We want a round robot vacuum that also mops, for people in flats with mostly hard floors who won't go round twice. It should sweep, suck and wipe damp in one pass. Plan for 100,000 a year. We mould household appliances and have our own toolroom and assembly line, but no two-shot presses. Nobody on the line should have to trim, shim or adjust anything.

It has to get through a 370 mm gap between chair legs and under furniture with 85 mm clear, and weigh no more than 3.5 kg without water. I need 1.2 hours on a charge at a mean draw of 30 W, from a 14.4 V supply, at 0.25 m/s or better. The fan should reach 1,500 Pa sealed. Give it at least 300 ml of water and 100 ml of dust. The floor should stay damp for the whole run, and it mustn't drip when parked. It should sweep 30 mm past its own body. It must notice a head-on touch of 5 N, stop at stairs and stop when it's lifted.

It has to work with our existing dock. That has two contacts under the nose, 77 mm between centres and 121 mm ahead of the body's middle, an infrared beacon at 38 kHz, and 19 V at 0.6 A. The same adapter must also plug straight in with its 5.5 x 2.1 mm plug. Users must be able to clean off hair and change the filter without tools. A screwdriver is fine for the battery.

# The design

**What the floor and the furniture ask**

I draw the robot lying on its lid. Heights (z) run from the top glass at 0 toward the floor, x runs to the rear from the middle, and y to the left.

- Energy: 30 W for 1.2 h is 36 Wh. Four 18650 cells give 14.4 V x 3.5 Ah = 50.4 Wh.
- Weight: 3.0 kg plus 0.37 kg of water is 33 N.
- Drag: I allow 5 N on a full, wet pad at a friction of 0.6, plus 1.5 N for brushes and rolling. That makes 4.5 N.
- Bump: 3.37 kg at 0.28 m/s carries 0.13 J.

**Choosing the layout inside 370 by 85**

| Question | Taken | Alternative | Why it loses |
|---|---|---|---|
| Finding the way | Gyroscope, wheel encoders, infrared sensors | Laser turret | About 20 mm on a 77 mm body makes 97 mm, over the 85 |
| Water and dust | One module in a rear bay | Separate bin and tank | Two sets of walls, rails, seals and latches |
| Wetting the pad | Peristaltic pump | Drip holes fed by gravity | A vented tank would go on draining when parked |
| Wheel travel | Gearbox arm, motor on its pivot | Motor on the wheel's axis | A 24.4 mm motor moving 19 mm needs a space 43 mm high, and its leads travel with it |

The body is 326 mm across and the bumper 330. The caster and battery lie in front, the wheels near the middle, the roller just behind them, and the tank at the rear. The main board lies between the battery and the lid.

**Wheels that drop, motors that stay**

Each arm is a gearbox 53.2 mm from pivot to axle. It swings 21 degrees, which gives the wheel 19 mm of drop. The motor only turns about its own axis, so its leads hardly move. At full drop the arm presses a microswitch, which reports a lift.

A tension spring pulls with 14.9 N at the bump stop. At a lever of about 30 mm against 53 mm, that is a little over 8 N on each tyre. The empty robot lays about 11 N on each by estimate, so it settles on its stops and pad. The springs therefore follow hollows, but they don't cushion bumps.

Two 688 bearings carry the axle. The wheel's mid-plane is only 3 mm from the middle of the nearer one. A disc moulded on the arm shields the hub's open side from hair. Without it, a ring 24.5 - 19 = 5.5 mm wide would stand open; the disc reaches 1.4 mm into the hub and leaves 24.5 - 24 = 0.5 mm. With no two-shot press, the tyre is a separate rubber ring stretched over six keys on the hub.

**Torque at each axis**

I take 93 % efficiency for each gear mesh.

| Axis | Ratio and speed | Motor gives | Load |
|---|---|---|---|
| Wheel | 57.6:1, 83 rpm | 1.5 W at 4,800 rpm: 0.14 N m | 4.5 N / 2 x 32 mm = 0.07 N m |
| Side brush | 27.6:1, 170 rpm | 1 W at 4,700 rpm: 0.05 N m | 0.035 N m allowed |
| Roller | 8:1, 1,200 rpm | 8 W at 9,600 rpm: 0.05 N m | 0.05 N m allowed, no margin: the real load must be measured before release, and a higher one calls for a larger motor |

The wheels are rated at 0.12 N m, so the pair pushes with 2 x 0.12 / 0.032 = 7.5 N. The tyres grip 2 x 8 x 0.6 = 9.6 N. At a peak of 0.4 N m the last gear stage carries 0.4 / 0.0152 = 26 N. On 3.8 mm of face at module 0.8 and a form factor of 0.3, that is 29 MPa in the nylon pinion.

**Lifting the dirt**

The roller has two swept rows of tufts and two rubber blades. The blades reach 18 mm from its axis and the floor lies at about 17.5, so they wipe by about 0.5 mm. A silicone lip behind them does the same. A ramp leads the dirt to the tank's inlet.

Air passes a rubber flap, the dust chamber, a grid, foam and a pleated filter. It then runs through a duct under the lid to the fan, and out at the left side. The flap holds the dust in when the tank is carried.

**Water that stays in the tank**

The water room covers about 92 cm² and is 42.5 mm deep. Less its notch, channel and draft, it holds about 370 ml. The filler sits in a notch 15.5 mm deep on the pad side. Filled lying flat, the tank takes only 92 cm² x 27 mm = 250 ml, so it must be filled with its rear rim up, which gives about 330 ml.

The pump moves 6 ml/min. Spread over 72 minutes, 330 ml is 4.6 ml/min, so the pump runs about three quarters of the time. The program ends a wet run there, as new cells would outlast the water. It feeds a closed channel with six 0.5 mm holes across the pad. Its rollers shut the line when it stands.

**Feeling walls, stairs and the dock**

The bumper moves 4 mm against a twin leaf of 0.4 mm stainless strip. Each arm is 40 x 8 mm and gives 0.39 N/mm. With 2.8 mm of preload and 1.5 mm to the middle of the light beam, both arms together take 3.3 N. A knock on one side rocks the bumper, so that side's beam breaks first.

Three cliff sensors and six obstacle sensors use the same small board, nine in all. A hood on each obstacle sensor parts emitter from receiver. Two 38 kHz receivers in the nose see the dock.

**Pieces, materials and tools**

| Pieces | Material | Process | What it asks of the shape |
|---|---|---|---|
| Chassis, top shell, bumper, duct, guard, roller core, wheel covers, wheel arms, wheel hubs | ABS | Injection moulding | Walls mostly 2 to 2.4 mm, 0.6 degree draft |
| Tank, its cover and lid | PC | Injection moulding | A ridge on the cover for the ultrasonic weld |
| Gears | Acetal against PA6 | Injection moulding | Thinned webs; gates clear of the thrust faces |
| Roller gear case | PA6 | Injection moulding | A bearing seat with a lead-in |
| Side gear cases, caster fork, roller block | Acetal | Injection moulding | Plain bores; the fork's pin hole is drilled |
| Brush hubs, filter frame | PP | Injection moulding | Spring fingers in the hub's socket |
| Tyres, blades, rail | Natural rubber | Rubber moulding | Simple partings |
| Fill plug | Silicone | Rubber moulding | A bead that strips from the mould |
| Lip | Silicone | Extrusion | One constant section |
| Gaskets, foam, pad | Foam, fabric | Die cutting | Flat outlines |
| Bumper leaf, charging pads | 301 stainless, brass C260 | Stamping | Constant strip, simple bends |
| Caster stem | Steel C10C | Cold heading | Upset collar, rolled groove |

I buy the motors, fan, pump, battery, bearings, switches, glass, filter element, tufts, pins, hoses and screws.

**Leads**

The rocker switch cuts the supply to every drive. The charger sits on the battery's side of it. Leads run in bundles under the lid, and two spring pins feed the pump, so the tank pulls out without a plug.

**Building it and cleaning it**

1. Fit contacts, lenses, sensors and speaker to the chassis.
2. Screw in the brush housing and roller drive.
3. Lay in the wheel arms, screw on their covers, and hook on the springs from outside.
4. Add side drives, fan, duct, board and tank. Stand in the side panels and plug in every lead but the battery's.
5. Close the top shell, then fit the bumper and its strip.
6. Fit battery, roller, guard, caster, brushes and pad.

The guard unlatches and the roller lifts out. The side brushes snap off and the caster pulls out. The tank's lid unclips to free the filter. Two screws hold the battery door.

**Check against the brief**

The model that follows doesn't have the dust chamber's higher sill yet, which holds up its release.

| Target | Verdict |
|---|---|
| 370 mm gap | Met: 331 mm over the bumper's rail and the tank latch; the side brushes bend |
| 85 mm clear | Met: 77 mm from glass to caster |
| 3.5 kg without water | Met: 3.0 kg as estimated, to be weighed. The glass alone is 510 g |
| 1.2 h at 30 W, 14.4 V | Met: 50.4 / 30 = 1.68 h on new cells, and still 1.2 h once they have lost 28 % of their capacity. Cells of 2.6 Ah would give 37.4 / 30 = 1.25 h, only 4 % over, so aged ones would miss it. The larger cells are the same size, but cost more and take over 6 h to charge. Every drive at full rating would draw over 33 W |
| 0.25 m/s | Met: 83 / 60 x 2 x 3.14 x 0.032 = 0.28 m/s |
| 1,500 Pa at the fan | Met: rated 1,800 Pa; suction at the floor to be tested |
| 300 ml of water | Met only if filled with the pad off and the rear rim up: about 330 ml |
| 100 ml of dust | Missed by this sum, and still to be tested: the chamber holds about 130 ml, but only 37 x 120 x 11.5 mm, about 50 ml, lies below the inlet's sill, and dirt above it can block the flap. The sill must rise by 12 mm, which puts 37 x 120 x 23.5 mm, about 100 ml, below it; a larger chamber would take 50 ml from the water, which can spare only about 30 ml. Whether coarse dirt still passes the higher, lower-roofed inlet must be tested. Still to be worked out are the inlet itself, which has only about 7 mm of height left under the filter's grid, and a ramp that climbs 12 mm more in a length of 12 mm and yet lets the guard swing in |
| Damp all run, no drip | To be tested |
| 30 mm sweep | Met at the front corners: 36 mm past the bumper. The swept path is only about 2 mm wider than the bumper on each side. If the 30 mm is also meant there, along a wall, it is missed by 28 mm and needs longer brushes or brushes set farther out; I still have to ask you which is meant |
| 5 N head-on touch | 3.3 N plus friction, to be tested |
| Stairs | To be tested, forward and in reverse. No sensor looks down at the rear, so backing freely would miss the target. Its program lets it back only over floor that it has just crossed, or straight out of the dock, which the manual keeps clear of stairs; for any other way it first turns on the spot |
| Stop when lifted | Met: at full drop each spring still pulls 0.4 x (73 - 47) = 10.4 N, which holds its arm on the switch |
| Dock and adapter | Met: contacts at 77 and 121 mm, 38 kHz, 5.5 x 2.1 socket; docking itself to be tested. At 0.55 A a charge takes 3.5 / 0.55 = 6.4 h or a little more, so the charger's timer is set to 9 h |
| No tools for hair and filter | Met for roller, side brushes, caster and filter; the battery needs a screwdriver, and the wheels come off only with the body open, as their screws face the wells' inner walls. Hair on the wheels' axles therefore misses the target until a run over long hair proves that the shields in the hubs keep it out |
| No two-shot, trimming, shims or adjustment | Met on the assembly line; edge gates and rubber flash are trimmed in the moulding shop |
| 100,000 a year | Not shown yet: the processes suit the number, but mould cavities, cycle times and line time must be worked out before release |

The pad can't lift, so it must come off before the robot crosses carpet.

design.py (build123d, millimetres) builds the pieces and their assembly, and ends with product, the parts list, where each made piece names the folder of its shop programs. Its other words: bodies: what moves as one, the first standing still; joins: how the copies of a body hold; joints: a tree, each at 0 in the pose drawn; stops: copies that meet at the end of a range; couples: gears, screws, belts and cables; followers: pushed along until they touch; springs: their two ends; cables: drawn only; order: each copy with the way it comes from, and how far; show: about six seconds of the product at work; bends: pressed aside as the other moves; limbs: a latch, tab or flap that bends as part of its piece; yearly: how many are made in a year; spec: the ratings, loads, sizes and flows of such a product; drives: what moves each axis. Part 1 of 4:

FILE: design.py
"""Robot vacuum with mop tank, lying on its lid: x runs to its rear, y to its left, z toward its wheels."""
from functools import cache
from math import acos, asin, atan2, cos, degrees, hypot, pi, radians, sin, sqrt, tan

from build123d import *


# Moulding
WALL, THIN, DRAFT = 2.4, 2.0, 0.6
PILOT, CLEAR, BOSS = 2.3, 3.2, 6.6  # for 2.9 thread-forming screws
SMALL_PILOT, SMALL_CLEAR, SMALL_BOSS = 1.75, 2.4, 5.4  # for 2.2 thread-forming screws
WELD_RIDGE, FLASH_TRAP = (0.7, 0.45), (1.5, 0.25)  # energy director of an ultrasonic weld, and the groove that it stands in: wide, high or deep

# Body
BODY_R, BUMPER_R = 163, 165
DECK_Z, SHOULDER_Z, SEAM_Z, RIM_Z, BELLY_Z = 4, 1.5, 53.6, 60, 66
FLAT_R = 134
NOSE_X, NOSE_R, NOSE_SLOPE = 40, 144, 0.155  # the belly falls away toward the bumper on a cone about this centre
STEP_R, LEDGE_R, LEDGE_Z, REAR_X = 146, 152.5, 56, 18
BROW_R, BROW_Z = 154.5, 5.3  # the top shell's ledge under the bumper cap
FACE_R, FACE_T, FACE_GAP, FACE_TAPE, FACE_TAPE_Y = 142.5, 3.2, 1, (200, 19), (-90, -30, 30, 90)
BUTTON_AT, BUTTON_D, BUTTON_FLANGE, TACT, KEY_TRAVEL = (-95, 0), 18, (22, 6.7, 7.9), (12, 3.5, 7.3), 0.3
BUTTON_COLLAR = (19.2, 21.8)  # bore and outside
PILLARS = [(x, s * y, d) for x, y, d in ((-114, 59, 7.6), (23, 145, 10), (-46, 58, 7.6)) for s in (-1, 1)]
PILLAR_Z = 16
DOOR_X, DOOR_Y, DOOR_Z, DOOR_SCREWS = (-104, -16), 79, 61, [(-98, -29.5), (-98, 29.5)]
DOOR_TONGUES, DOOR_SEAT_Z = (-32, 32), 63.4
PACK, PACK_X, PACK_Y, PACK_Z, PACK_SHIFT = (37, 71, 37), -73, 44, 26.5, 3  # the pack lies off centre, clear of its plug's latch
CONTACT_AT, CONTACT, CONTACT_T, CONTACT_TAB = (-121, 38.5), (18, 21), 0.4, 8
LAMP_AT, LAMP = (-2.5, 42.5), (9, 41)
SPEAKER_AT, SPEAKER_D, SPEAKER_Z = (56, 123), 20, 59
PANEL_ANGLE, PANEL_HALF, PANEL_Z, VENT_Z = 62, 26, 30, 13
PANEL_TONGUE, PANEL_BACK_R = 3, 158.9
RECESS, RECESS_R, JACK_AT, ROCKER_AT = (-20, 8, 32, 52), 157, (-14, 44.5), (0.5, 42)

# Bumper and sensors
BUMPER_END_X, BUMPER_TRAVEL, BAND_Z, BAND_WALL = 14, 4, (9, 56.3), 3.2
BAND_RIBS = (116, 136, 180, 224, 244)
STRIP_R, STRIP_Z, STRIP_SEAT_Z, STRIP_TILT = 151, 62, 57.7, 0.8
STRIP_SCREW_R, STRIP_SCREW_ANGLES = 159.5, (89, 126, 171, 189, 234, 271)
WINDOW_R, WINDOW_Z, WINDOW_ANGLE, WINDOW_T = 163.7, (25, 53), 96.5, 1
RAIL_Z, RAIL_ANGLE = (47, 51), 103
BEAM_AT, BEAM_SCREW_X, BEAM_Z = (-130, 76), -122, 45.5
BEAM_W, BEAM_PLAY, CHEEK, CHEEK_Z = 12, 0.1, (4, 1.4), 49.5  # a bump sensor's fork, and the cheeks at its ends: long, thick
FLAG_X, FLAG_L, FLAG_Z, NOSE_PEG_AT, NOSE_PEG_D, GUIDE_Y = -135.5, 4, 47, (-152.3, 21.8), 3, 20
BUMPER_ROCK = 0.9  # degrees each way about its nose, with one flag on its front stop
ROCK_TRAVEL = round(BEAM_AT[1] * tan(radians(BUMPER_ROCK)), 1)
POD_BAY = (98.5, 108.3, 2.7)  # the step wall draws back beside a side pod: from, to, deep
LEAF_X, LEAF_Z, LEAF_T, LEAF_H, LEAF_ROOT, LEAF_ARM, LEAF_ANGLE, LEAF_BEND = -149, 12, 0.4, 8, 16, 40, 5, 1.6
LEAF_FREE = 4
LEAF_SCREWS = [(-143.5, -7), (-143.5, 7)]  # the foot and the heads stand clear of the nose plug and its wires
CLIFFS, POD, POD_Z = [(180, 147), (100.5, 151.5), (259.5, 151.5)], (9, 31), 61.2
EYE_R, EYE_ANGLES = 150, (121, 142, 168, 192, 218, 239)
SENSOR, SENSOR_HOLE, SENSOR_SOCKET = (8, 30, 1), 11.5, -4.5
BEACON, BEACON_R, BEACON_Z, BEACON_SOCKET, RECEIVER_Y = (10, 36, 1), 146, 31.5, 4.5, 4.2
EYE_HOOD, BEACON_HOOD = (4.5, 2.9, 6.5, 7), (7.8, 0.7, 7.7, 8)  # each of two tunnels: wide, from, to, deep
LAMP_BOARD, LAMP_SOCKETS = (11, 43, 1), (6.5, 15.5)
BOARD_X, BOARD_Y, BOARD_Z, BOARD_T, BOARD_CORNER, ROCKER_SOCKET_X = (-136, -52), 50, 18, 1.6, 20, -85
BOARD_SCREWS, BOARD_POSTS = [(-127, -13), (-127, 13), (-66, -30), (-66, 30)], [(-89, -33), (-89, 0), (-89, 33)]

# Caster
CASTER_X, CASTER_WELL_R, CASTER_WELL_Z, CASTER_SOCKET_Z = -117, 22, 44, 33
CASTER_R, CASTER_W, CASTER_TRAIL, CASTER_Z = 12.5, 19, 8, 64.5
FORK_R, FORK_Z, FORK_TOP_Z, STEM_D = 20.5, 49.2, 70, 5
GRIP_D, GRIP_WIRE, GRIP_GROOVE = 5.5, 0.5, (4, CASTER_SOCKET_Z - 0.5, CASTER_SOCKET_Z + 0.2)  # the stem's grip ring; its groove: across, from, to

# Gears as (module, teeth, shift); their teeth, pins and plain bores get a plastics-safe PAO grease before a case is closed
MOTOR_PINION, FIRST_WHEEL = (0.5, 12, 0.35), (0.5, 48, -0.35)
FIRST_PINION, SECOND_WHEEL = (0.6, 12, 0.35), (0.6, 50, -0.35)
SECOND_PINION, AXLE_WHEEL = (0.8, 11, 0.35), (0.8, 38, -0.35)
ROLLER_IDLER, ROLLER_WHEEL = (0.6, 40, -0.35), (0.6, 24, 0.35)
SIDE_PINION, SIDE_WHEEL = (0.5, 10, 0.35), (0.5, 60, -0.35)
SPINDLE_PINION, SPINDLE_WHEEL = (0.6, 10, 0.35), (0.6, 46, -0.35)
BACKLASH, PIN_D, PIN_L, PIN_Z, PIN_BORE, SIDE_BORE, SHAFT_FLAT = 0.16, 2, 12, 0.7, 2.15, 2.1, 0.3
CASE_DEPTH, GEAR_Z, LOW_Z, HIGH_Z = 12, (2.3, 10.6), (2.5, 6.3), (6.8, 10.3)  # levels in the wheel and roller gearboxes


def centres(a, b):
    return a[0] * (a[1] + b[1]) / 2


def polar(r, angle, about=(0, 0)):
    return about[0] + r * cos(radians(angle)), about[1] + r * sin(radians(angle))


# Wheel module
TYRE_R, TREAD_R, HUB_R, WHEEL_W, BLOCKS, STRETCH = 32, 30, 26.5, 18, 20, 0.6
TYRE_GROWTH = 0.5  # the tread is moulded this much under its radius, which it reaches once stretched on the hub
TYRE_KEYS, KEY_H, KEY_W = 6, 1, 2.4
ARM_Y, AXLE_Z = 116, 63.5
RIDE_Z = 76.5  # the tread at the bump stop: level with the pad's face, and 4 below the bare tank
WHEEL_DROP = AXLE_Z + TYRE_R - RIDE_Z
PIVOT = (-48, 42)
FIRST_X = centres(MOTOR_PINION, FIRST_WHEEL)
SECOND_X = FIRST_X + centres(FIRST_PINION, SECOND_WHEEL)
ARM_L = SECOND_X + centres(SECOND_PINION, AXLE_WHEEL)
ARM_ANGLE = degrees(asin((AXLE_Z - PIVOT[1]) / ARM_L))
ARM_SWING = ARM_ANGLE - degrees(asin((AXLE_Z - WHEEL_DROP - PIVOT[1]) / ARM_L))
ARM_LOBES = [(0, 15), (SECOND_X, 18.2), (ARM_L, 19)]
ARM_SCREWS = [(46, 20.2), (-13.8, 6.4), (-13.5, -9.5), (ARM_L + 14.5, -14.5)]
SLEEVE_D, SLEEVE_L, TRUNNION_D = 28, 23.5, 8
AXLE_D, AXLE_FLATS, AXLE_END, BEARING, BEARING_Z = 8, 6, -15, (8, 16, 5), (-9.5, -3)
SHIELD_D = 2 * HUB_R - 5  # a disc on the arm that keeps hair out of the hub's open side, 0.5 clear of its rim
FINGER_R, FINGER_D = 27, 4
HOOK_R, SPRING_Y, ANCHOR_X, EYE_D, EYE_WEB, EYE_T = 31.5, 128.5, 25, 1.6, 2.2, 3  # the spring's loops bear at HOOK_R and ANCHOR_X
# 0.4 N/mm, 14.9 N at the bump stop: 8.2 N on each tyre, of the 11 N that the empty robot lays on it, so the rest bears on the pad or the stop
SPRING_D, SPRING_WIRE, SPRING_COILS, SPRING_FREE = 7, 0.8, 44, 47  # lengths are taken inside the loops
WELL = [(-36, 95.4), (38.5, 95.4), (38.5, 116.6), (21, 116.6), (21, 132.6), (-46, 132.6), (-46, 110), (-36, 110)]
COVER = [(-66.5, 95), (39, 95), (39, 117), (30, 117), (30, 133), (-66.5, 133)]
COVER_Z, COVER_SCREWS, COVER_DOWELS, DOWEL_D = 11, [(-20, 139.5), (46, 106), (-28, 87)], [(-57, 137.6), (14, 137.6)], 2.4
LIFT_SWITCH, LIFT_Y = (6.5, 5.8, 12.8), 104
# Motors of the sizes 370, 385 and 500 as (can, length, screw pitch, thread, boss, its height, shaft)
WHEEL_MOTOR, ROLLER_MOTOR, SIDE_MOTOR = (24.4, 31, 17, 3, 6.3, 1.7, 2), (27.7, 38, 16, 2.5, 10, 2.6, 2.3), (32, 19.5, 19, 2.5, 6.3, 1.7, 2)

# Side brushes
BRUSH_AT, BRUSH_HUB_R, BRUSH_Z, BRUSH_TURNS = (-90, 102), 12.5, 59, (10, 10)
BRUSH_RISE, BRUSH_ROOT, SLEEVE_R, SWEEP_R, TUFT_D = 24, (10, 63.5), 25, 65, 2.6
DISH_R, DISH_FLOOR_R, DISH_Z = 28, 15, 57.5
SIDE_GEAR_Y = -centres(SPINDLE_PINION, SPINDLE_WHEEL)
SIDE_MOTOR_Y = SIDE_GEAR_Y - centres(SIDE_PINION, SIDE_WHEEL)
SIDE_Z, SIDE_LUGS, SPINDLE_D, SPINDLE_SQUARE = (41, 43, 53.4), [(19, -47), (-22, -20), (15, 16)], 7, 4.6
BEAD_Z, BEAD, BRUSH_FINGER, SPINDLE_PIN_Z = 60, 0.25, (1.25, 2.5), 39.2  # a finger is thick, wide

# Roller and guard
ROLLER_AT, ROLLER_R, CORE_R, CORE_HALF = (34, 59), 19, 9, 67.5  # the tufts reach 1.2 to 1.7 into the floor, the blades just wipe it
CORE_BORE, CORE_KEYWAY, CAP_DEPTH, TUFT_ROOT = 7.6, (4.4, 12.4), 6, 4  # the wall is thick under the rows, so that the tufts' holes are blind
TUFT_PITCH, TUFTS, ROW_SWEEP, BLADE_T, BLADE_HALF, BLADE_SWEEP, BLADE_SEAT = 5, 26, 32, 1.6, 65, 4.5, 9.1
TROUGH_R, TROUGH_Y, HOUSING_Z, LUG_Z, PORT_Y, BLOCK_W, BLOCK_Y, PEG_SQUARE = 19.5, 74, 63.6, 56, 56, 21.6, (73, 81), 5
PEG_DEPTH = 5  # the peg ends on a shoulder in the roller gear, which takes the roller's end thrust
HOUSING_SCREWS, CASE_SCREWS = [(6, -70), (6, 70), (62.5, -84), (58, 96)], [(-18, 41), (52, LUG_Z)]
CASE_Y, CASE_SCREW_Y, NOSE_LOBE = -77, -84, 11.5
IDLER_X = FIRST_X + centres(FIRST_PINION, ROLLER_IDLER)
CASE_L = IDLER_X + centres(ROLLER_IDLER, ROLLER_WHEEL)
CASE_ANGLE, MOTOR_SEAT = 52, ROLLER_MOTOR[5] - THIN
ROLLER_BEARING, ROLLER_BEARING_Z, ROLLER_BUSH, BUSH_Z = (10, 19, 5), 1.2, (4, 7, 3), 10.8
JOURNAL_Z = BUSH_Z + ROLLER_BUSH[2] - 0.6  # the roller gear's end leaves room under the lid for the vestige of its gate
CASE_LOBES = [(0, 13.5), (FIRST_X, 15.2), (IDLER_X, 15.2), (CASE_L, NOSE_LOBE)]
CASE_LID_SCREWS = [(-11, 10.3), (22, 16.7), (22, -16.7)]
ROLLER_MOTOR_AT = polar(-CASE_L, CASE_ANGLE, ROLLER_AT)
GUARD, GUARD_Z, MOUTH = (11, 66, -79, 91), 70, (18, 51.6, -70, 71)
LIP_SCREWS, LIP_SEAT_Z, LIP_FOOT_Z = [(56.5, y) for y in (-60.5, -21.5, 21.5, 60.5)], 68.2, 66.7
LIP_Z = RIDE_Z + 0.5  # the lip wipes the floor
SHELF = ((53.7, 60.5), (65.6, 59.3))  # from the roller to the sill of the dust inlet
GUARD_LATCHES, GUARD_LATCH_W, GUARD_TONGUES = (-42, 42), 17, (-45, 45)

# Fan and duct
FAN_AT, FAN_R, FAN_Z, FAN_INLET_D, FAN_OUTLET = (-20, 14), 30, (33, 48, 58), 28, (-9, 8, 56, 76)
FAN_SCREWS, DUCT_SCREWS, DUCT_REAR_SCREW = [(-40, -16), (0, -15), (-32, 49)], [(-22, -24), (-20, 62)], (60, -55)
DUCT_Z, DUCT_MOUTH_Y = (14, 15.8, 31), 47

# Tank and pad
BAY_X, TANK_X, TANK_Y, LID_Y = 69.5, 72, 119, 123
TANK_Z, COVER_T, LID_Z, CARRIER_Z, LID_CORNER, TIP_R = 28, 2, 14, 72.5, 7, 9
NOTCH_X, NOTCH_Y, NOTCH_Z, PLUG_AT, PLUG_D = 140, 37, 57, (149, 28), 9
DUST_X, DUST_Y, DRY_Y, INLET_Z, FILTER = 111, 60, 97, (43, 59), (77, 108, -55, 55)
LATCH_X, LATCH_Y, LATCH_Z, LATCH_TRAVEL, LATCH_TONGUE = (143, 159.8), 16, (16.3, 37, 49), 4, (146.4, 154.5, 8, 10.6)
LATCH_SPRING_X, LATCH_SEAT_Z, LATCH_LUG, LATCH_PLAY = 150, 59, 1.8, 0.5
RAIL_END_X, SKID_Y, SKID_Z, WING_RIB_X = 98, (120, 121.8), 64.8, 100.7
PUMP, PUMP_AT, DRAIN_AT, PICKUP_AT, AIR_HOLE_AT = (12, 15, 28), (81.5, -108), (101, -104.5), (82.5, -89), (123, 80)
INLET, OUTLET, PUMP_SCREW = ((PUMP_AT[0] + x, PUMP_AT[1] + y) for x, y in ((1, 3.5), (1, -3), (9.5, -4)))
PUMP_Z, PUMP_LUG_Z, PUMP_LUG, HOSE_D, HOSE_BORE, HOSE_SEAT = CARRIER_Z - THIN - PUMP[2], 63, 1.6, 3, 1.5, 2.6
FILTER_Z, FILTER_FLANGE, SEAL_T, SEAL_Z = (23.4, 33.4, 38.4), 1.4, 2, 24.7
CHANNEL, DRIP_STRIP, DRIP_D, DRIP_YS = (3, 2.5), (8, 216, 1), 0.5, (-100, -60, -20, 20, 60, 100)
CHANNEL_Z = CARRIER_Z - DRIP_STRIP[2] - CHANNEL[1]
FLAP_T, FLAP_LAP, FLAP_ROOT, FLAP_SWING = 0.5, 2, 6, 70
TAPE, TAPE_X = (16, 190, 0.8), (82.5, 118)
PINS_Y, LID_HOOK_XS, LID_HOOK_Y, LID_HOOK_W = -108, (80, 105), 115, 8
PAD_T, PAD_HEM = 2, 2.5


# Sketches

def rect(x0, x1, y0, y1, r=0):
    with BuildSketch() as sketch:
        with Locations(((x0 + x1) / 2, (y0 + y1) / 2)):
            Rectangle(abs(x1 - x0), abs(y1 - y0))
        if r:
            fillet(sketch.vertices(), r)
    return sketch.sketch


def discs(d, *places):
    with BuildSketch() as sketch:
        with Locations(*(places or [(0, 0)])):
            Circle(d / 2)
    return sketch.sketch


def outline(*points, r=0):
    """A polygon through the points, whichever way round they run."""
    area = sum(a[0] * b[1] - b[0] * a[1] for a, b in zip(points, points[1:] + points[:1]))
    with BuildSketch() as sketch:
        Polygon(*(points if area > 0 else points[::-1]), align=None)
        if r:
            fillet(sketch.vertices(), r)
    return sketch.sketch


def slot(a, b, width):
    with BuildSketch() as sketch:
        with Locations(((a[0] + b[0]) / 2, (a[1] + b[1]) / 2)):
            SlotCenterToCenter(hypot(b[0] - a[0], b[1] - a[1]), width, rotation=degrees(atan2(b[1] - a[1], b[0] - a[0])))
    return sketch.sketch


def sector(r0, r1, a0, a1):
    with BuildSketch() as sketch:
        with BuildLine():
            ThreePointArc(polar(r1, a0), polar(r1, (a0 + a1) / 2), polar(r1, a1))
            Line(polar(r1, a1), polar(r0, a1))
            ThreePointArc(polar(r0, a1), polar(r0, (a0 + a1) / 2), polar(r0, a0))
            Line(polar(r0, a0), polar(r1, a0))
        make_face()
    return sketch.sketch


def lobes(circles, inset=0):
    """The outline of a gearbox: a band drawn round circles (x, radius) that lie along x."""
    circles = [(x, r - inset) for x, r in circles]
    turns = [180] + [degrees(acos((a[1] - b[1]) / (b[0] - a[0]))) for a, b in zip(circles, circles[1:])] + [0]
    with BuildSketch() as sketch:
        with BuildLine():
            for s in (1, -1):
                for k, (x, r) in enumerate(circles):
                    ThreePointArc(*(polar(r, s * a, (x, 0)) for a in (turns[k], (turns[k] + turns[k + 1]) / 2, turns[k + 1])))
                    if k:
                        Line(polar(circles[k - 1][1], s * turns[k], (circles[k - 1][0], 0)), polar(r, s * turns[k], (x, 0)))
        make_face()
    return sketch.sketch


def grown(sketch, by):
    """The sketch with its outline moved out, or in."""
    with BuildSketch() as result:
        add(sketch)
        if by:
            offset(amount=by, kind=Kind.INTERSECTION)
    return result.sketch


def teeth(gear, gap_first=False):
    """An involute gear of 20 degrees with a tooth, or a gap, on +x."""
    module, count, shift = gear
    pitch, pressure = module * count / 2, radians(20)
    base, tip, root = pitch * cos(pressure), pitch + module * (0.97 + shift), pitch - module * (1.25 - shift)
    involute = lambda a: tan(a) - a
    half = lambda r: degrees((pi / 2 + 2 * shift * tan(pressure) - BACKLASH / 2) / count + involute(pressure) - involute(acos(min(base / r, 1))))
    flank = (root, (max(root, base) + tip) / 2, tip)
    edges = []
    for k in range(count):
        a, b = (360 / count * (k + step + gap_first / 2) for step in (0, 1))
        edges += [Edge.make_three_point_arc(*(polar(r, a + s * half(r)) for r in flank)) for s in (-1, 1)]
        edges += [Edge.make_line(polar(tip, a - half(tip)), polar(tip, a + half(tip))), Edge.make_line(polar(root, a + half(root)), polar(root, b - half(root)))]
    with BuildSketch() as sketch:
        make_face(edges)
    return sketch.sketch


def both(points):
    return [(x, s * y) for x, y in points for s in (-1, 1)]


def sided(points, side):
    return [(x, side * y) for x, y in points]


# Features

def prism(sketch, z0, z1, taper=DRAFT, on=Plane.XY):
    """The sketch extruded from z0 to z1, with draft: it has its size at z0 and narrows toward z1."""
    start, way = on.offset(z0), on.z_dir * (1 if z1 > z0 else -1)
    solids = extrude((start * sketch).faces(), amount=abs(z1 - z0), dir=way, mode=Mode.PRIVATE).solids()
    if taper:
        solids = [s.draft([f for f in s.faces() if abs(f.normal_at().dot(way)) < 0.01], Plane(start.origin, z_dir=way), taper) for s in solids]
    return Part(list(solids))


def pad(*sizes, **more):
    add(prism(*sizes, **more))


def pocket(*sizes, **more):
    add(prism(*sizes, **more), mode=Mode.SUBTRACT)


def holes(d, places, z0, z1, on=Plane.XY):
    pocket(discs(d, *places), z0, z1, 0, on=on)


def cored(d, places, mouth, floor):
    """Holes with draft, d across in the middle of their first 8 mm."""
    pocket(discs(d + lean(8), *places), mouth, floor)


def turned(*profile, at=(0, 0), arc=360, start=0):
    """A body of revolution about z through points (r, z); a third number rounds that corner."""
    with BuildSketch(Plane.XZ) as section:
        add(outline(*(p[:2] for p in profile)))
        for p in (p for p in profile if len(p) > 2):
            fillet(section.vertices().sort_by_distance((p[0], p[1], 0))[0], p[2])
    return Pos(*at) * Rot(0, 0, start) * revolve(section.sketch, Axis.Z, arc, mode=Mode.PRIVATE)


def across(profile, y0, y1):
    """A section drawn in x and z, extruded along y."""
    return prism(profile, -y0, -y1, 0, on=Plane.XZ)


def along(profile, x0, x1):
    """A section drawn in y and z, extruded along x."""
    return prism(profile, x0, x1, 0, on=Plane.YZ)


def cut(*solids):
    add(list(solids), mode=Mode.SUBTRACT)


def keep(solid):
    add(solid, mode=Mode.INTERSECT)


def weld_ridge(band, z):
    """An energy director on a face that looks along z; the weld melts it into its groove. band(half) is the seam at that half width."""
    ridge = band(WELD_RIDGE[0] / 2)
    pocket(band(FLASH_TRAP[0] / 2) - ridge, z, z - FLASH_TRAP[1], 0)
    pad(ridge, z, z + WELD_RIDGE[1], 30)


def lean(height):
    return height * tan(radians(DRAFT))


def radial(angle, r, z=0):
    """A plane that faces outward at that angle; its x runs round the rim and its y up."""
    return Plane((*polar(r, angle), z), x_dir=(*polar(1, angle + 90), 0), z_dir=(*polar(1, angle), 0))


def on_rim(angle, r):
    """A level place on the rim whose x points outward."""
    return Location((*polar(r, angle), 0), (0, 0, angle))


# Chassis

def belly_z(x, y):
    """Height of the underside's skin."""
    return min(BELLY_Z, BELLY_Z - (hypot(x, y) - FLAT_R) * (BELLY_Z - RIM_Z) / (BODY_R - FLAT_R), BELLY_Z - (hypot(x - NOSE_X, y) - NOSE_R) * NOSE_SLOPE)


@cache
def belly(inset=0, down_to=SEAM_Z):
    """The underside: a flat, a cone to the rim and a slope to the bumper."""
    top, nose = BELLY_Z - inset, lambda r: (r, BELLY_Z - inset - (r - NOSE_R) * NOSE_SLOPE)
    with BuildPart() as part:
        add(turned((0, down_to), (BODY_R - inset + lean(SEAM_Z - down_to), down_to), (BODY_R - inset - lean(RIM_Z - SEAM_Z), RIM_Z - 0.8 * inset), (FLAT_R, top), (0, top), start=180))
        keep(turned((0, -1), (215, -1), nose(215), nose(120), (0, nose(120)[1]), at=(NOSE_X, 0)))
    return part.part


def front_of(x, level=SEAM_Z):
    """All that lies ahead of x; the face that is left leans back above and below the level."""
    return across(outline((-250, -5), (x + lean(level + 5), -5), (x, level), (x + lean(99 - level), 99), (-250, 99)), -250, 250)


@cache
def chassis_form(inset=0, down_to=SEAM_Z):
    """The underside, stepped back in front to make room for the bumper."""
    step, ledge = STEP_R - inset, LEDGE_Z - inset if inset < WALL else down_to - 1
    with BuildPart() as part:
        add(belly(inset, down_to))
        cut(turned((step - lean(14), 70), (step + lean(LEDGE_Z - ledge), ledge), (LEDGE_R - inset, ledge), (LEDGE_R - inset, down_to - 2), (175, down_to - 2), (175, 70)) & front_of(REAR_X + inset))
        a0, a1, deep = POD_BAY
        for s in (-1, 1):
            pocket(sector(step - deep, STEP_R + 3, *sorted((s * (a0 - 0.4 * inset), s * (a1 + 0.4 * inset)))), 70, ledge)
    return part.part


def door_plan(by=0):
    return rect(DOOR_X[0] - by, DOOR_X[1] + by, -DOOR_Y - by, DOOR_Y + by, 5 + by) - discs(2 * (CASTER_WELL_R + 1.6 - by), (CASTER_X, 0)) - discs(2 * (DISH_R - 2 - by), *both([BRUSH_AT]))


def chassis_hollows(by=0):
    """What is sunk into the underside: door seat, battery pocket, caster well, brush dishes and screw pillars."""
    half = PACK[0] / 2 + 0.8 + by
    return [prism(door_plan(0.3 + by), 70, DOOR_Z - by),
            prism(rect(PACK_X - half, PACK_X + half, -PACK_Y - by, PACK_Y + by, 1.5 + by), 67, PACK_Z - by),
            prism(discs(2 * (CASTER_WELL_R + by), (CASTER_X, 0)), 68, CASTER_WELL_Z - by),
            *(turned((0, DISH_Z - by), (DISH_FLOOR_R + by / 3, DISH_Z - by), (DISH_R + 3 + by / 3, BELLY_Z + 2 - by), (0, BELLY_Z + 2 - by), at=at) for at in both([BRUSH_AT])),
            *(prism(discs(d + 1.6 * by, (x, y)), 69, PILLAR_Z + WALL - by) for x, y, d in PILLARS)]


def contact_plane(side):
    x, y = CONTACT_AT
    return Plane((x, side * y, belly_z(x, y) + 0.4), x_dir=(1, 0, NOSE_SLOPE), z_dir=(-NOSE_SLOPE, 0, 1))


def contact_slab(side, by, z0, z1):
    """The seat of a charging pad, between two levels that follow its tilt."""
    (x, y), (long, wide) = CONTACT_AT, CONTACT
    return prism(rect(x - long / 2 - by, x + long / 2 + by, side * y - wide / 2 - by, side * y + wide / 2 + by, 2), 50, 70, 0) & prism(rect(-30, 30, -30, 30), z0, z1, 0, on=contact_plane(side))


def pod_plan(inset=0):
    return slot((0, (POD[0] - POD[1]) / 2), (0, (POD[1] - POD[0]) / 2), POD[0] - 2 * inset)


def pod_room(by=0):
    return rect(-2.9 - by, 2.9 + by, -8.5 - by, 8.5 + by, 1)


def lamp_plan(side, by=0):
    (x, y), (wide, long) = LAMP_AT, LAMP
    return rect(x - wide / 2 - by, x + wide / 2 + by, side * y - long / 2 - by, side * y + long / 2 + by)


def chassis_bosses():
    """Screw bosses as (x, y, tip)."""
    side_lugs = both([(BRUSH_AT[0] + x, BRUSH_AT[1] + y) for x, y in SIDE_LUGS])
    return [*((*p, PIVOT[1]) for p in both(COVER_SCREWS)), *((*p, SIDE_Z[1] + THIN) for p in side_lugs), *((*p, LUG_Z) for p in HOUSING_SCREWS),
            *((x, CASE_SCREW_Y, z) for x, z in CASE_SCREWS), *((*p, FAN_Z[1]) for p in FAN_SCREWS), *((*p, DUCT_Z[2]) for p in DUCT_SCREWS),
            *((BEAM_SCREW_X, s * BEAM_AT[1], BEAM_Z) for s in (-1, 1))]


def pivot_seats(side):
    """The two bores in which a wheel arm swings, half in the chassis and half in the wheel cover."""
    return [across(discs(SLEEVE_D + 0.4, PIVOT), side * 90, side * 97), across(discs(TRUNNION_D + 0.4, PIVOT), side * 131, side * 137)]


@cache
def make_chassis():
    inner = BELLY_Z - WALL
    with BuildPart() as part:
        # walls round the hollows, wheel wells and bay
        add(chassis_hollows(WALL))
        for s in (-1, 1):
            well = outline(*sided(COVER, s))
            add(prism(grown(well, THIN + 0.2), BELLY_Z, PIVOT[1]) - prism(well, PIVOT[1], BELLY_Z))
            pad(outline(*sided([(BAY_X - 2.6, PORT_Y + 6.4), (BAY_X + 0.3, PORT_Y + 5), (BAY_X + 0.3, TANK_Y + 0.41), (103, TANK_Y + 0.41), (103, TANK_Y + 3.2), (BAY_X - 2.6, TANK_Y + 3.2)], s)), BELLY_Z, DUCT_Z[2])
            rail = outline((TANK_X + 1, DUCT_Z[2]), (TANK_X + 1, TANK_Z + 0.3), (RAIL_END_X, TANK_Z + 0.3), (RAIL_END_X + 4.5, DUCT_Z[2]))  # its end ramps at 31 degrees
            add(across(rail, s * (TANK_Y + 0.9), s * (TANK_Y + 2.7)))
            for x, y in sided(COVER_DOWELS, s):
                pad(slot((x, y - s * 2.6), (x, y), DOWEL_D + 1.2), BELLY_Z, PIVOT[1])
                pad(discs(DOWEL_D, (x, y)), PIVOT[1], PIVOT[1] - THIN - 0.4, 2)
            # two posts and a rib back each side panel
            spread = degrees(asin(PANEL_HALF / PANEL_BACK_R))
            add([on_rim(s * PANEL_ANGLE + end * spread, 0) * prism(rect(PANEL_BACK_R - 7, PANEL_BACK_R, -1.2, 1.2), 62, PANEL_Z + 1.5) for end in (-1, 1)])
            pad(sector(PANEL_BACK_R - 1.8, PANEL_BACK_R - 0.1, s * PANEL_ANGLE - spread, s * PANEL_ANGLE + spread), 62, SEAM_Z + 0.2)
            pad(rect(BAY_X - 1, TANK_X, s * 80, s * 82.4), BELLY_Z, 45)
            add(contact_slab(s, 4, 0, -3.4))
            pad(lamp_plan(s, 1.8), BELLY_Z, inner - 2)
        pad(rect(BAY_X - 2, BAY_X, -PORT_Y + 0.6, PORT_Y - 0.6), BELLY_Z, INLET_Z[1] + 1)
        pad(discs(SPEAKER_D + 3, SPEAKER_AT), BELLY_Z, SPEAKER_Z - 2.5)
        for x, y, tip in chassis_bosses():
            pad(discs(BOSS, (x, y)), BELLY_Z, tip)
        pad(Sketch() + [slot(p, (p[0] + 4, p[1]), BOSS) for p in DOOR_SCREWS], BELLY_Z, 51)
        keep(chassis_form(1, 10))
        add(chassis_form() - chassis_form(WALL, 50))
        pad(discs(STEM_D + 5, (CASTER_X, 0)), CASTER_WELL_Z - 1, CASTER_SOCKET_Z)
        for x, y in BOARD_SCREWS:
            pad(discs(BOSS, (x, y)), (CASTER_WELL_Z if x < CASTER_X else PACK_Z) - 1, BOARD_Z)
        pad(discs(3, *BOARD_POSTS), PACK_Z - 1, BOARD_Z)
        for x, y, _ in PILLARS[:2]:  # cups that centre the top shell by its two front bosses
            pad(discs(BOSS + 3.5, (x, y)) - discs(BOSS + 0.7, (x, y)), PILLAR_Z, PILLAR_Z - 1.5, 3)
        for s in (-1, 1):  # skids under the tank's wings, which guide it beside its pad
            skid = across(outline((BAY_X, 58), (BAY_X, SKID_Z), (RAIL_END_X - 5, SKID_Z), (RAIL_END_X + 3, SKID_Z - 4.6), (RAIL_END_X + 3, 58)), -130, 130)
            add((skid & prism(rect(60, 110, s * SKID_Y[0], s * SKID_Y[1]), 59, 70)) - belly(1, 50))

        # ledge for the bumper, with cliff sensor pods and rails for the obstacle sensors
        for a0, a1, r in ((91.5, 108, 159), (146, 155, 157.3), (205, 214, 157.3), (252, 268.5, 159)):
            pad(sector(LEDGE_R - 2, r, a0, a1), SEAM_Z, LEDGE_Z, 0)
        pad(rect(NOSE_PEG_AT[0] - 1.7, -STEP_R - 2, -GUIDE_Y, GUIDE_Y), SEAM_Z, LEDGE_Z, 0)  # the tongue that the bumper's nose pegs straddle
        for place in (on_rim(*cliff) for cliff in CLIFFS):
            add(place * prism(pod_plan(), SEAM_Z, POD_Z, 1))
        rails = prism(rect(-2.3, 2.3, 3.4, 5.8) + rect(-2.3, 2.3, -5.8, -3.4), SEAM_Z, PIVOT[1] + 0.3) - prism(rect(-0.7, 0.7, -SENSOR[0] / 2 - 0.25, SENSOR[0] / 2 + 0.25), PIVOT[1], SEAM_Z)
        add([on_rim(a, EYE_R) * rails for a in EYE_ANGLES])
        edge, seat, tip = BEACON[1] / 2, BEACON_Z + BEACON[0] / 2, BEACON_Z - BEACON[0] / 2 + 0.5
        for s in (-1, 1):  # rails for the beacon board
            rail = prism(rect(-2.2, 2.2, s * (edge - 2.2), s * (edge + 1.8)), SEAM_Z, tip) - prism(rect(-0.7, 0.7, 0, s * (edge + 0.25)), tip, seat) - prism(rect(-0.6, 0.6, 0, s * (edge - 0.8)), seat, SEAM_Z)
            add(on_rim(180, BEACON_R) * rail)
        cheek = rect(-CHEEK[0] / 2, CHEEK[0] / 2, BEAM_W / 2 + BEAM_PLAY, BEAM_W / 2 + BEAM_PLAY + CHEEK[1])
        for at in both([BEAM_AT]):  # cheeks keep each bump sensor from turning about its screw
            add([Pos(*at) * Rot(0, 0, turn) * prism(cheek, SEAM_Z, CHEEK_Z) for turn in (0, 180)])

        # hollows and openings
        cut(*chassis_hollows())
        for s in (-1, 1):
            pocket(outline(*sided(WELL, s), r=1), inner - 3.6, 70, 0)
            cut(*pivot_seats(s))
            cut(contact_slab(s, 2.5, 3, -1) - contact_slab(s, -1.2, 0, -2))
            (x, y), (long, wide) = CONTACT_AT, CONTACT
            field = rect(-150, x + long / 2 + 3.5, s * (y - wide / 2 - 3.5), s * (y + wide / 2 + 4.5), 2) - rect(x - long / 2, x + long / 2, s * (y - wide / 2), s * (y + wide / 2))
            cut(prism(field, LEDGE_Z + 1, 70, 0) - belly(0.5, 50))  # each pad lies in a shallow field that runs out at the step
            for edge in (-1, 1):
                y = s * CONTACT_AT[1] + edge * (CONTACT[1] - CONTACT_T) / 2
                pocket(rect(CONTACT_AT[0] - CONTACT_TAB / 2 - 0.1, CONTACT_AT[0] + CONTACT_TAB / 2 + 0.1, y - 0.6, y + 0.6), 55, 70, 0)
            pocket(lamp_plan(s, 0.1), 70, inner, 0)
            pocket(lamp_plan(s, -1), inner - 3, 70, 0)
        pocket(rect(GUARD[0] - 0.3, GUARD[1] + 0.3, GUARD[2] - 0.3, GUARD[3] + 0.3, 2) + rect(20.5, 46, CASE_Y - CASE_DEPTH - THIN - 0.3, CASE_Y), inner, 70, 0)
        cut(along(outline((-TANK_Y - 0.4, 20), (TANK_Y + 0.4, 20), (TANK_Y + 0.4, 70), (-TANK_Y - 0.4, 70)), TANK_X, 170) & prism(rect(0, 200, -200, 200), SEAM_Z - 1, 70, 0))
        cut(prism(rect(100, 170, -LID_Y - 0.7, LID_Y + 0.7) - discs(2 * (BODY_R - WALL - 0.6)), 70, SEAM_Z - 1))
        cut(across(rect(BAY_X - 4, BAY_X + 2, 20, DUCT_Z[2] + 3), PINS_Y - 5.1, PINS_Y + 5.1))
        for y in DOOR_TONGUES:
            pocket(rect(DOOR_X[1] - 2.5, DOOR_X[1] + 3.5, y - 5.5, y + 5.5), DOOR_Z - WALL - 1, inner, 0)
        for s in (-1, 1):  # a window for each flag, which stops it in front and leaves it free sideways, and a way for each nose peg
            pocket(rect(FLAG_X, FLAG_X + FLAG_L + BUMPER_TRAVEL + 0.5, s * (BEAM_AT[1] - 2), s * (BEAM_AT[1] + 2)), SEAM_Z, LEDGE_Z, 0)
            pocket(rect(-160, NOSE_PEG_AT[0] + NOSE_PEG_D / 2 + BUMPER_TRAVEL + 0.4, s * GUIDE_Y, s * (GUIDE_Y + NOSE_PEG_D + 1.5)), SEAM_Z, LEDGE_Z, 0)
        for place in (on_rim(*cliff) for cliff in CLIFFS):
            baffle = rect(-5, 5, -0.8, 0.8)  # between emitter and receiver
            rooms = [prism(pod_room(), SEAM_Z, SEAM_Z + 0.8, 0), prism(pod_room() - baffle, SEAM_Z, POD_Z - 2.2), prism(pod_room(-1.1) - baffle, SEAM_Z, POD_Z, 0), prism(pod_room(-0.1), POD_Z, POD_Z - WINDOW_T, 0)]
            cut(*(place * room for room in rooms), place * prism(discs(SMALL_PILOT + lean(8), *both([(0, SENSOR_HOLE)])), SEAM_Z, POD_Z - 1.4))
        pocket(discs(SPEAKER_D + 0.2, SPEAKER_AT), SPEAKER_Z - 3, SPEAKER_Z, 0)
        cut(prism(discs(SPEAKER_D - 2, SPEAKER_AT), SPEAKER_Z, 70) & belly(WALL, 50))
        holes(1.6, [SPEAKER_AT] + [polar(5, 60 * k, SPEAKER_AT) for k in range(6)], SPEAKER_Z, 70)
        pocket(rect(PACK_X - 7, PACK_X + 7, PACK_SHIFT - PACK[1] / 2 - 0.3, 0.8 - PACK_Y), PACK_Z - 4, PACK_Z + 1, 0)
        for x, y in both([(PACK_X - 10, PACK[1] / 2 + 0.2), (PACK_X + 10, PACK[1] / 2 + 0.2)]):  # end stops of the pack
            pad(rect(x - 0.9, x + 0.9, y + PACK_SHIFT, y / abs(y) * (PACK_Y + 1)), PACK_Z - 1, PACK_Z + 20)

        # bores and screw holes
        cored(STEM_D + 0.28, [(CASTER_X, 0)], CASTER_WELL_Z, CASTER_SOCKET_Z)
        for mouth, way in ((CASTER_WELL_Z, -1), (CASTER_SOCKET_Z, 1)):  # cones that close the grip ring, going in and coming out
            pocket(discs(GRIP_D + 0.3, (CASTER_X, 0)), mouth, mouth + way, 30)
        holes(11.4, both([BRUSH_AT]), SEAM_Z, DISH_Z)
        holes(CLEAR, [p[:2] for p in PILLARS], PILLAR_Z, PILLAR_Z + WALL)
        cored(PILOT, DOOR_SCREWS, DOOR_Z, 52.6)
        under_door = lambda x, y: DOOR_X[0] - 2 < x < DOOR_X[1] + 2 and abs(y) < DOOR_Y + 2
        in_dish = lambda x, y: hypot(x - BRUSH_AT[0], abs(y) - BRUSH_AT[1]) < DISH_R
        cut(*(prism(discs(PILOT + lean(12), (x, y)), tip, min(tip + 10 * PILOT, DOOR_Z - 2 if under_door(x, y) or in_dish(x, y) else belly_z(x, y) - 2)) for x, y, tip in chassis_bosses()))
        cored(3, DUCT_SCREWS, DOOR_Z, DUCT_Z[2] + 10 * PILOT + 1.5)  # the roots of the two longest bosses are cored from the door's side
        for x, y in BOARD_SCREWS:
            cored(PILOT, [(x, y)], BOARD_Z, (CASTER_WELL_Z if x < CASTER_X else PACK_Z) - 1.6)
    return part.part


@cache
def make_battery_door():
    x1 = DOOR_X[1]
    with BuildPart() as part:
        pad(door_plan(), DOOR_Z, 68, 1)
        keep(belly())
        seats = Sketch() + [slot(p, (DOOR_X[0], p[1]), 8.4) for p in DOOR_SCREWS]
        cut(prism(door_plan(-1.8) - seats, DOOR_Z - 1, 68, 1) & belly(THIN))
        for y in (-24, 0, 24):  # ribs that hold the pack down
            pad(rect(PACK_X - 15, PACK_X + 15, y - 0.6, y + 0.6), BELLY_Z - 1.5, PACK_Z + PACK[2], 0)
        for y in DOOR_TONGUES:
            pad(rect(x1 - 1, x1 + 2.6, y - 5, y + 5), DOOR_Z, DOOR_SEAT_Z, 0)
        pocket(rect(-88, -20, -50, 50, 2), 70, BELLY_Z - 0.3, 0)
        holes(6, DOOR_SCREWS, DOOR_SEAT_Z - 0.4, 70)
        holes(CLEAR, DOOR_SCREWS, DOOR_Z, 70)
    return part.part


@cache
def make_charging_pad():
    """A plate with two barbed tabs that stand upright when it lies on its sloping seat."""
    (long, wide), t, half = CONTACT, CONTACT_T, CONTACT_TAB / 2
    with BuildPart() as part:
        pad(rect(-long / 2, long / 2, -wide / 2 + 2 * t, wide / 2 - 2 * t, 1.5), 0, t, 0)
        for s in (-1, 1):
            cut_bend = along(discs(4 * t, (s * (wide / 2 - 2 * t), -t)) - discs(2 * t, (s * (wide / 2 - 2 * t), -t)), -half, half)
            add(cut_bend & prism(rect(-half, half, s * (wide / 2 - 2 * t), s * wide), -t, t, 0))
            add(across(outline(*((x, -t - down) for x, down in contact_tab())), s * (wide / 2 - t), s * wide / 2))
    return part.part


def contact_tab():
    """A charging pad's tab, as (x, way down from its bend)."""
    half, edge = CONTACT_TAB / 2, [(0, 0), (0, 3.7), (0.5, 3.7), (-0.6, 6.2)]
    return [(s * (half + out) - down * NOSE_SLOPE, down + s * half * NOSE_SLOPE * -(down > 0)) for s in (-1, 1) for out, down in edge[::-s]]


@cache
def make_cliff_lens():
    with BuildPart() as part:
        pad(pod_room(-0.3), 0, WINDOW_T, 0)
    return part.part


@cache
def make_lamp_lens():
    with BuildPart() as part:
        pad(rect(-LAMP[0] / 2, LAMP[0] / 2, -LAMP[1] / 2, LAMP[1] / 2), 0, WALL, 0)
        pocket(rect(-LAMP[0] / 2 + 1.3, LAMP[0] / 2 - 1.3, -LAMP[1] / 2 + 1.3, LAMP[1] / 2 - 1.3), 0, 1.1, 0)
    return part.part


# Top shell

def shell_form(inset=0, top=SEAM_Z):
    """The lid and the side wall, all the way round."""
    r = BODY_R - inset
    deck = [(STEP_R, DECK_Z + inset)] if inset else [(FACE_R + FACE_GAP, DECK_Z), (FACE_R + FACE_GAP + 0.1, SHOULDER_Z), (STEP_R + 2, SHOULDER_Z)]
    return turned((0, DECK_Z + inset), *deck, (r - lean(SEAM_Z - 4), 4 + 0.85 * inset, 7 - inset), (r + lean(top - SEAM_Z), top), (0, top), start=180)


def brow_notch(inset=0):
    step, z = STEP_R - inset, BROW_Z + inset
    if inset:
        return turned((step - 0.1, 0), (step, z), (175, z), (175, 0)) & front_of(REAR_X + inset, BROW_Z + WALL)
    return turned((step - 0.1, 0), (step, z), (BROW_R, z), (BROW_R, z + WALL), (140, z + WALL), (140, 60), (175, 60), (175, 0)) & front_of(REAR_X, BROW_Z + WALL)


def bay_section(by):
    """The tank's section across x, with its rounded corners."""
    y, z = LID_Y + by, LID_Z - by
    with BuildSketch() as section:
        add(outline((-y, z), (y, z), (y + lean(46), z + 46), (-y - lean(46), z + 46)))
        fillet(section.vertices().group_by(Axis.Y)[0], LID_CORNER + by)
    return section.sketch


def panel_section(z0, by=0):
    """The notch of a side panel, seen from outside."""
    with BuildSketch() as section:
        add(outline((-PANEL_HALF - by + 0.5, z0 - by), (PANEL_HALF + by - 0.5, z0 - by), (PANEL_HALF + by, SEAM_Z), (-PANEL_HALF - by, SEAM_Z)))
        fillet(section.vertices().group_by(Axis.Y)[0], 2 + by)
    return section.sketch


def shell_notches(reach=170):
    """The openings for the tank and the two side panels."""
    return [along(bay_section(0.3), 100, reach), *(prism(panel_section(z, 0.15), 150, reach, 0, on=radial(a, 0)) for a, z in ((-PANEL_ANGLE, PANEL_Z), (PANEL_ANGLE, VENT_Z)))]


@cache
def make_top_shell():
    root, rail_z = DECK_Z + 1, LID_Z - 0.3
    with BuildPart() as part:
        # bosses, bay wall, rails, catch and posts
        pad(discs(BOSS + 0.6, *(p[:2] for p in PILLARS)), root, PILLAR_Z)
        pad(rect(BAY_X - 2.2, BAY_X, -TANK_Y - 3, TANK_Y + 3), root, DUCT_Z[2])
        cut(along(outline((-DUCT_MOUTH_Y - 1, LID_Z), (DUCT_MOUTH_Y + 1, LID_Z), (DUCT_MOUTH_Y + 1.4, 32), (-DUCT_MOUTH_Y - 1.4, 32)), 60, 75))
        for y in (-100, -40, 40, 100):
            pad(rect(BAY_X - 1, 165, y - 0.9, y + 0.9), root, rail_z)
        pad(rect(LATCH_TONGUE[1] + LATCH_PLAY, LATCH_TONGUE[1] + LATCH_PLAY + 2.2, -14, 14), root, rail_z)
        for s in (-1, 1):
            pad(rect(REAR_X - 1, REAR_X + WALL + 0.5, s * (LEDGE_R + 0.5), s * 170), root, SEAM_Z)
        keep(shell_form(1))
        add(shell_form() - shell_form(WALL, 60).cut(brow_notch(WALL)))
        cut(brow_notch(), *shell_notches(), across(rect(BAY_X - 4, BAY_X + 2, TANK_Z, 40), PINS_Y - 6.4, PINS_Y + 6.4))
        pad(discs(BOSS, *LEAF_SCREWS), root + 1, LEAF_Z)
        for s in (-1, 1):
            add(on_rim(180, BEACON_R) * prism(rect(-1.2, 1.2, s * 13.5, s * BEACON[1] / 2), BROW_Z + 1, BEACON_Z - BEACON[0] / 2 - 0.2))
        add([on_rim(a, EYE_R) * prism(rect(-1, 1, -3, 3), BROW_Z + 1, SEAM_Z - SENSOR[1] - 0.2) for a in EYE_ANGLES])
        cored(PILOT, [p[:2] for p in PILLARS], PILLAR_Z, DECK_Z + 1.8)
        cored(PILOT, LEAF_SCREWS, LEAF_Z, DECK_Z + 1.3)
        pocket(rect(ROLLER_MOTOR_AT[0] - 7, ROLLER_MOTOR_AT[0] + 7, CASE_Y - 17, CASE_Y + 42, 2), DECK_Z + WALL, DECK_Z + 1.5, 0)  # room for the roller's motor
        pad(discs(BUTTON_COLLAR[1], BUTTON_AT), DECK_Z, 1.2, 1)  # locates the glass and keeps it off the key
        holes(BUTTON_COLLAR[0], [BUTTON_AT], 0, DECK_Z + WALL)
    return part.part


@cache
def make_face_plate():  # toughened glass
    with BuildPart() as part:
        add(turned((0, 0), (FACE_R - 0.8, 0), (FACE_R, 0.8), (FACE_R, FACE_T), (0, FACE_T)))
        holes(BUTTON_COLLAR[1] + 1.2, [BUTTON_AT], 0, FACE_T)
    return part.part


@cache
def make_face_tape():  # takes up the different growth of glass and ABS
    long, wide = FACE_TAPE
    with BuildPart() as part:
        pad(rect(-long / 2, long / 2, -wide / 2, wide / 2), FACE_T, DECK_Z, 0)
    return part.part


@cache
def make_start_button():
    """A key cap on the stem of the start switch, sunk in the face and captive by its flange."""
    r, stem, (flange, z0, z1) = BUTTON_D / 2, BOARD_Z - BOARD_T - TACT[2], BUTTON_FLANGE
    with BuildPart() as part:
        add(turned((0, 0.8), (r - 0.1, 0.8, 1), (r, z0), (flange / 2, z0), (flange / 2, z1), (r - 1.5, z1), (r - 1.6, 2.5), (3.5, 2.5), (3.3, stem + 2.5), (0, stem + 2.5)))
        pocket(rect(-1.885, 1.885, -1.885, 1.885), stem + 2.5, stem, 0)
        pocket(discs(3.4), stem, 2.5, 1)
    return part.part


def panel_blank(side, z0):
    """A piece of the side wall on a plane that faces outward, with a flange behind it and three tongues that stand in the chassis's rim."""
    at, end = radial(side * PANEL_ANGLE, 0).location.inverse(), SEAM_Z + PANEL_TONGUE
    flange = rect(-PANEL_HALF - 1.5, PANEL_HALF + 1.5, z0 - 1.5, end, 1) - rect(1.5 - PANEL_HALF, PANEL_HALF - 1.5, z0 + 1.5, 60, 1) + rect(-18, 6, SEAM_Z - 1.3, end, 1)
    with BuildPart() as part:
        add(prism(panel_section(z0), 150, 170, 0) & at * (shell_form() - shell_form(WALL + 0.2, 60)))
        add(prism(flange, 150, 170, 0) & at * (shell_form(WALL + 0.15, 58) - shell_form(WALL + 1.6, 60)))
    return part.part


@cache
def make_switch_panel():
    x0, x1, z0, z1 = RECESS
    with BuildPart() as part:
        add(panel_blank(-1, PANEL_Z))
        pad(rect(x0 - 1.6, x1 + 1.6, z0 - 1.4, z1 + 1.4, 1), 161, RECESS_R - 1.6, 1)
        pocket(rect(x0, x1, z0, z1, 0.8), 164, RECESS_R, 1)
        pocket(Pos(*JACK_AT) * rect(-4.6, 4.6, -4.6, 4.6), 150, 164, 0)
        pocket(Pos(*ROCKER_AT) * rect(-4.3, 4.3, -6.7, 6.7), 150, 164, 0)  # cut-out of a KCD11 rocker
    return part.part


@cache
def make_vent_panel():
    with BuildPart() as part:
        add(panel_blank(1, VENT_Z))
        for k in range(-5, 6):
            pocket(slot((4 * k, 17.5), (4 * k, 28.5), 2.4), 164, 156, 1)
    return part.part


# Bumper

def bumper_end(root):
    """All that lies ahead of the bumper's two ends, which lean away from the level root."""
    return across(outline((-200, -5), (BUMPER_END_X - lean(root + 5), -5), (BUMPER_END_X, root), (BUMPER_END_X - lean(70 - root), 70), (-200, 70)), -200, 200)


def strip_screws():
    return [polar(STRIP_SCREW_R, a) for a in STRIP_SCREW_ANGLES]


def eye_window(angle, reach):
    """The opening in front of an obstacle sensor, drawn along the axis nearest to its direction."""
    way = 90 * round(angle / 90)
    offset_x, out = BUMPER_R * sin(radians(angle - way)), BUMPER_R * cos(radians(angle - way))
    return prism(rect(offset_x - 6, offset_x + 6, 30, 46.5, 2), out - 10, reach, -1, on=radial(way, 0))


def beacon_windows(reach):
    """An opening for each beacon receiver; the rib between them carries on the hood's partition."""
    return [prism(rect(s * 1.7, s * 10, BEACON_Z - 4.5, BEACON_Z + 4.5, 1.5), BUMPER_R - 10, reach, -1, on=radial(180, 0)) for s in (-1, 1)]

def window_recess():
    z0, z1 = WINDOW_Z
    return turned((WINDOW_R, z0 - 0.1), (WINDOW_R + 4, z0 - 0.5), (WINDOW_R + 4, z1 + 0.5), (WINDOW_R, z1 + 0.1)) & prism(rect(-200, polar(WINDOW_R, WINDOW_ANGLE)[0] + 0.2, -200, 200), 0, 70, 0)


@cache
def make_bumper():
    z0, z1 = BAND_Z
    with BuildPart() as part:
        add(turned((BUMPER_R - BAND_WALL, z1), (BUMPER_R, z1), (BUMPER_R - lean(z1 - z0), z0), (BUMPER_R - BAND_WALL + lean(z1 - z0), z0)))
        for a in STRIP_SCREW_ANGLES:
            add(on_rim(a, STRIP_SCREW_R) * prism(discs(SMALL_BOSS) + rect(0, 3.6, -1.2, 1.2), z1, 48))
        for a in BAND_RIBS:
            add(on_rim(a, BUMPER_R - BAND_WALL) * prism(rect(-2.5, 1.2, -1.2, 1.2), z1, z0 + 3))
        keep(bumper_end(z1))
        cored(SMALL_PILOT, strip_screws(), z1, 48)
        cut(window_recess(), *beacon_windows(170), *(eye_window(a, 170) for a in EYE_ANGLES))
    return part.part


@cache
def make_bumper_cap(welded=True):
    r, z = BUMPER_R - lean(BAND_Z[1] - BAND_Z[0]), BAND_Z[0]
    inside, edge = BUMPER_R - BAND_WALL + lean(BAND_Z[1] - z) - 0.1, STEP_R + BUMPER_TRAVEL + 0.1
    with BuildPart() as part:
        add(turned((edge, 2), (r - 0.1, 2.8, 5), (r, z), (inside, z), (inside - 0.05, z + 2), (inside - 1.1, z + 2), (inside - 1.2, BROW_Z - 0.2, 2), (edge, BROW_Z - 0.2)))
        if not welded:
            weld_ridge(lambda half: discs(2 * (r - 1.2 + half)) - discs(2 * (r - 1.2 - half)), z)
        keep(bumper_end(z))
    return part.part


def strip_plan(inset=0):
    """The strip's outline, with its notches for the cliff sensors and the side brushes; the front pod is the bumper's stop."""
    plan = (discs(2 * (BUMPER_R - inset)) - discs(2 * (STRIP_R + inset))) & rect(-200, BUMPER_END_X - inset, -200, 200)
    plan -= rect(-CLIFFS[0][1] - POD[0] / 2 - BUMPER_TRAVEL + 0.04 - inset, 0, -18.5 - inset, 18.5 + inset, 4 + inset)
    plan -= discs(2 * (17.5 + inset), *both([(BRUSH_AT[0] - 2, BRUSH_AT[1])]))
    for s in (-1, 1):
        plan -= on_rim(s * CLIFFS[1][0], 150) * rect(-10, 9 + inset, -20 + s * 1.5 - inset, 20 + s * 1.5 + inset, 5 + inset)
    return plan


@cache
def make_bumper_strip():
    z = BAND_Z[1]
    with BuildPart() as part:
        pad(strip_plan(), z, STRIP_Z + 1, 1)
        crown = Rot(0, -STRIP_TILT, 0) * turned((140, z - 8), (170, z - 8), (170, STRIP_Z - 1.5), (140, STRIP_Z + 0.6))
        keep(crown)
        flags = Sketch() + [rect(FLAG_X, FLAG_X + FLAG_L, y - 0.8, y + 0.8) for _, y in both([BEAM_AT])]
        roots = Sketch() + [slot(polar(STRIP_R, a), polar(BUMPER_R, a), 7.6) for a in STRIP_SCREW_ANGLES] + grown(flags, 0.8) + discs(NOSE_PEG_D + 1, *both([NOSE_PEG_AT]))
        cut(prism(strip_plan(1.7) - roots, z, z + 3, 0) & crown.moved(Pos(0, 0, -1.7)))
        pad(flags, z, FLAG_Z)
        pad(discs(NOSE_PEG_D, *both([NOSE_PEG_AT])), z, SEAM_Z - 0.4)
        holes(4.8, strip_screws(), STRIP_SEAT_Z, 70)
        holes(SMALL_CLEAR, strip_screws(), z, 70)
        for a in (111, 137, 223, 249):
            cut(on_rim(a, 159) * prism(outline((-2, 0), (2, -2.2), (2, 2.2)), 70, STRIP_Z - 1.5 + polar(159, a)[0] * sin(radians(STRIP_TILT)), 0))
    return part.part


@cache
def make_bumper_window():
    with BuildPart() as part:
        pad(sector(WINDOW_R, WINDOW_R + WINDOW_T, WINDOW_ANGLE, 360 - WINDOW_ANGLE), *WINDOW_Z, 0)
    return part.part


@cache
def make_bumper_rail():
    r, (z0, z1) = WINDOW_R + WINDOW_T, RAIL_Z
    with BuildPart() as part:
        add(turned((r, z0), (r + 1.4, z0 + 0.3), (r + 2, z0 + 1), (r + 2, z1 - 1), (r + 1.4, z1 - 0.3), (r, z1), arc=360 - 2 * RAIL_ANGLE, start=RAIL_ANGLE))
    return part.part


@cache
def make_bumper_leaf():
    """A blade on a foot, with two arms that press the bumper forward."""
    t, r, x = LEAF_T, LEAF_BEND, LEAF_X
    z0 = LEAF_Z + t + r + 1.5
    with BuildPart() as part:
        pad(rect(x + r, LEAF_SCREWS[0][0] + 4, -12, 12), LEAF_Z, LEAF_Z + t, 0)
        add(across(Pos(x + r, LEAF_Z + t + r) * sector(r, r + t, 180, 270), -12, 12))
        pad(rect(x - t, x, -12, 12), LEAF_Z + t + r, z0, 0)
        pad(rect(x - t, x, -LEAF_ROOT, LEAF_ROOT), z0, z0 + LEAF_H, 0)
        for s in (-1, 1):
            knee = Pos(x - t - r, s * LEAF_ROOT)
            pad(knee * sector(r, r + t, *sorted((0, s * LEAF_ANGLE))), z0, z0 + LEAF_H, 0)
            pad(knee * Rot(0, 0, s * LEAF_ANGLE) * rect(r, r + t, 0, s * LEAF_ARM), z0, z0 + LEAF_H, 0)
        holes(CLEAR, LEAF_SCREWS, LEAF_Z, LEAF_Z + t)
    return part.part


# Boards

def main_board_corners():
    (x0, x1), y, c = BOARD_X, BOARD_Y, BOARD_CORNER
    return [(x0, c - y), (x0 + c, -y), (x1, -y), (x1, y), (x0 + c, y), (x0, y - c)]


@cache
def make_main_board():
    with BuildPart() as part:
        pad(outline(*main_board_corners()), 0, BOARD_T, 0)
        holes(CLEAR, BOARD_SCREWS, 0, BOARD_T)
        holes(2, both([(BUTTON_AT[0], 4.5)]), 0, BOARD_T)  # pegs of the start switch
        holes(3, [(ROCKER_SOCKET_X, BOARD_Y - 4.6)], 0, BOARD_T)  # peg of the Micro-Fit socket
    return part.part


@cache
def make_sensor_board():
    wide, long, t = SENSOR
    with BuildPart() as part:
        pad(rect(-wide / 2, wide / 2, -long / 2, long / 2), 0, t, 0)
        holes(SMALL_CLEAR, both([(0, SENSOR_HOLE)]), 0, t)
    return part.part


@cache
def make_beacon_board():
    wide, long, t = BEACON
    with BuildPart() as part:
        pad(rect(-wide / 2, wide / 2, -long / 2, long / 2), 0, t, 0)
        holes(SMALL_CLEAR, both([(0, SENSOR_HOLE)]), 0, t)
    return part.part


def hood_tunnels(hood):
    wide, inner, outer, _ = hood
    return rect(-wide / 2, wide / 2, inner, outer) + rect(-wide / 2, wide / 2, -outer, -inner)
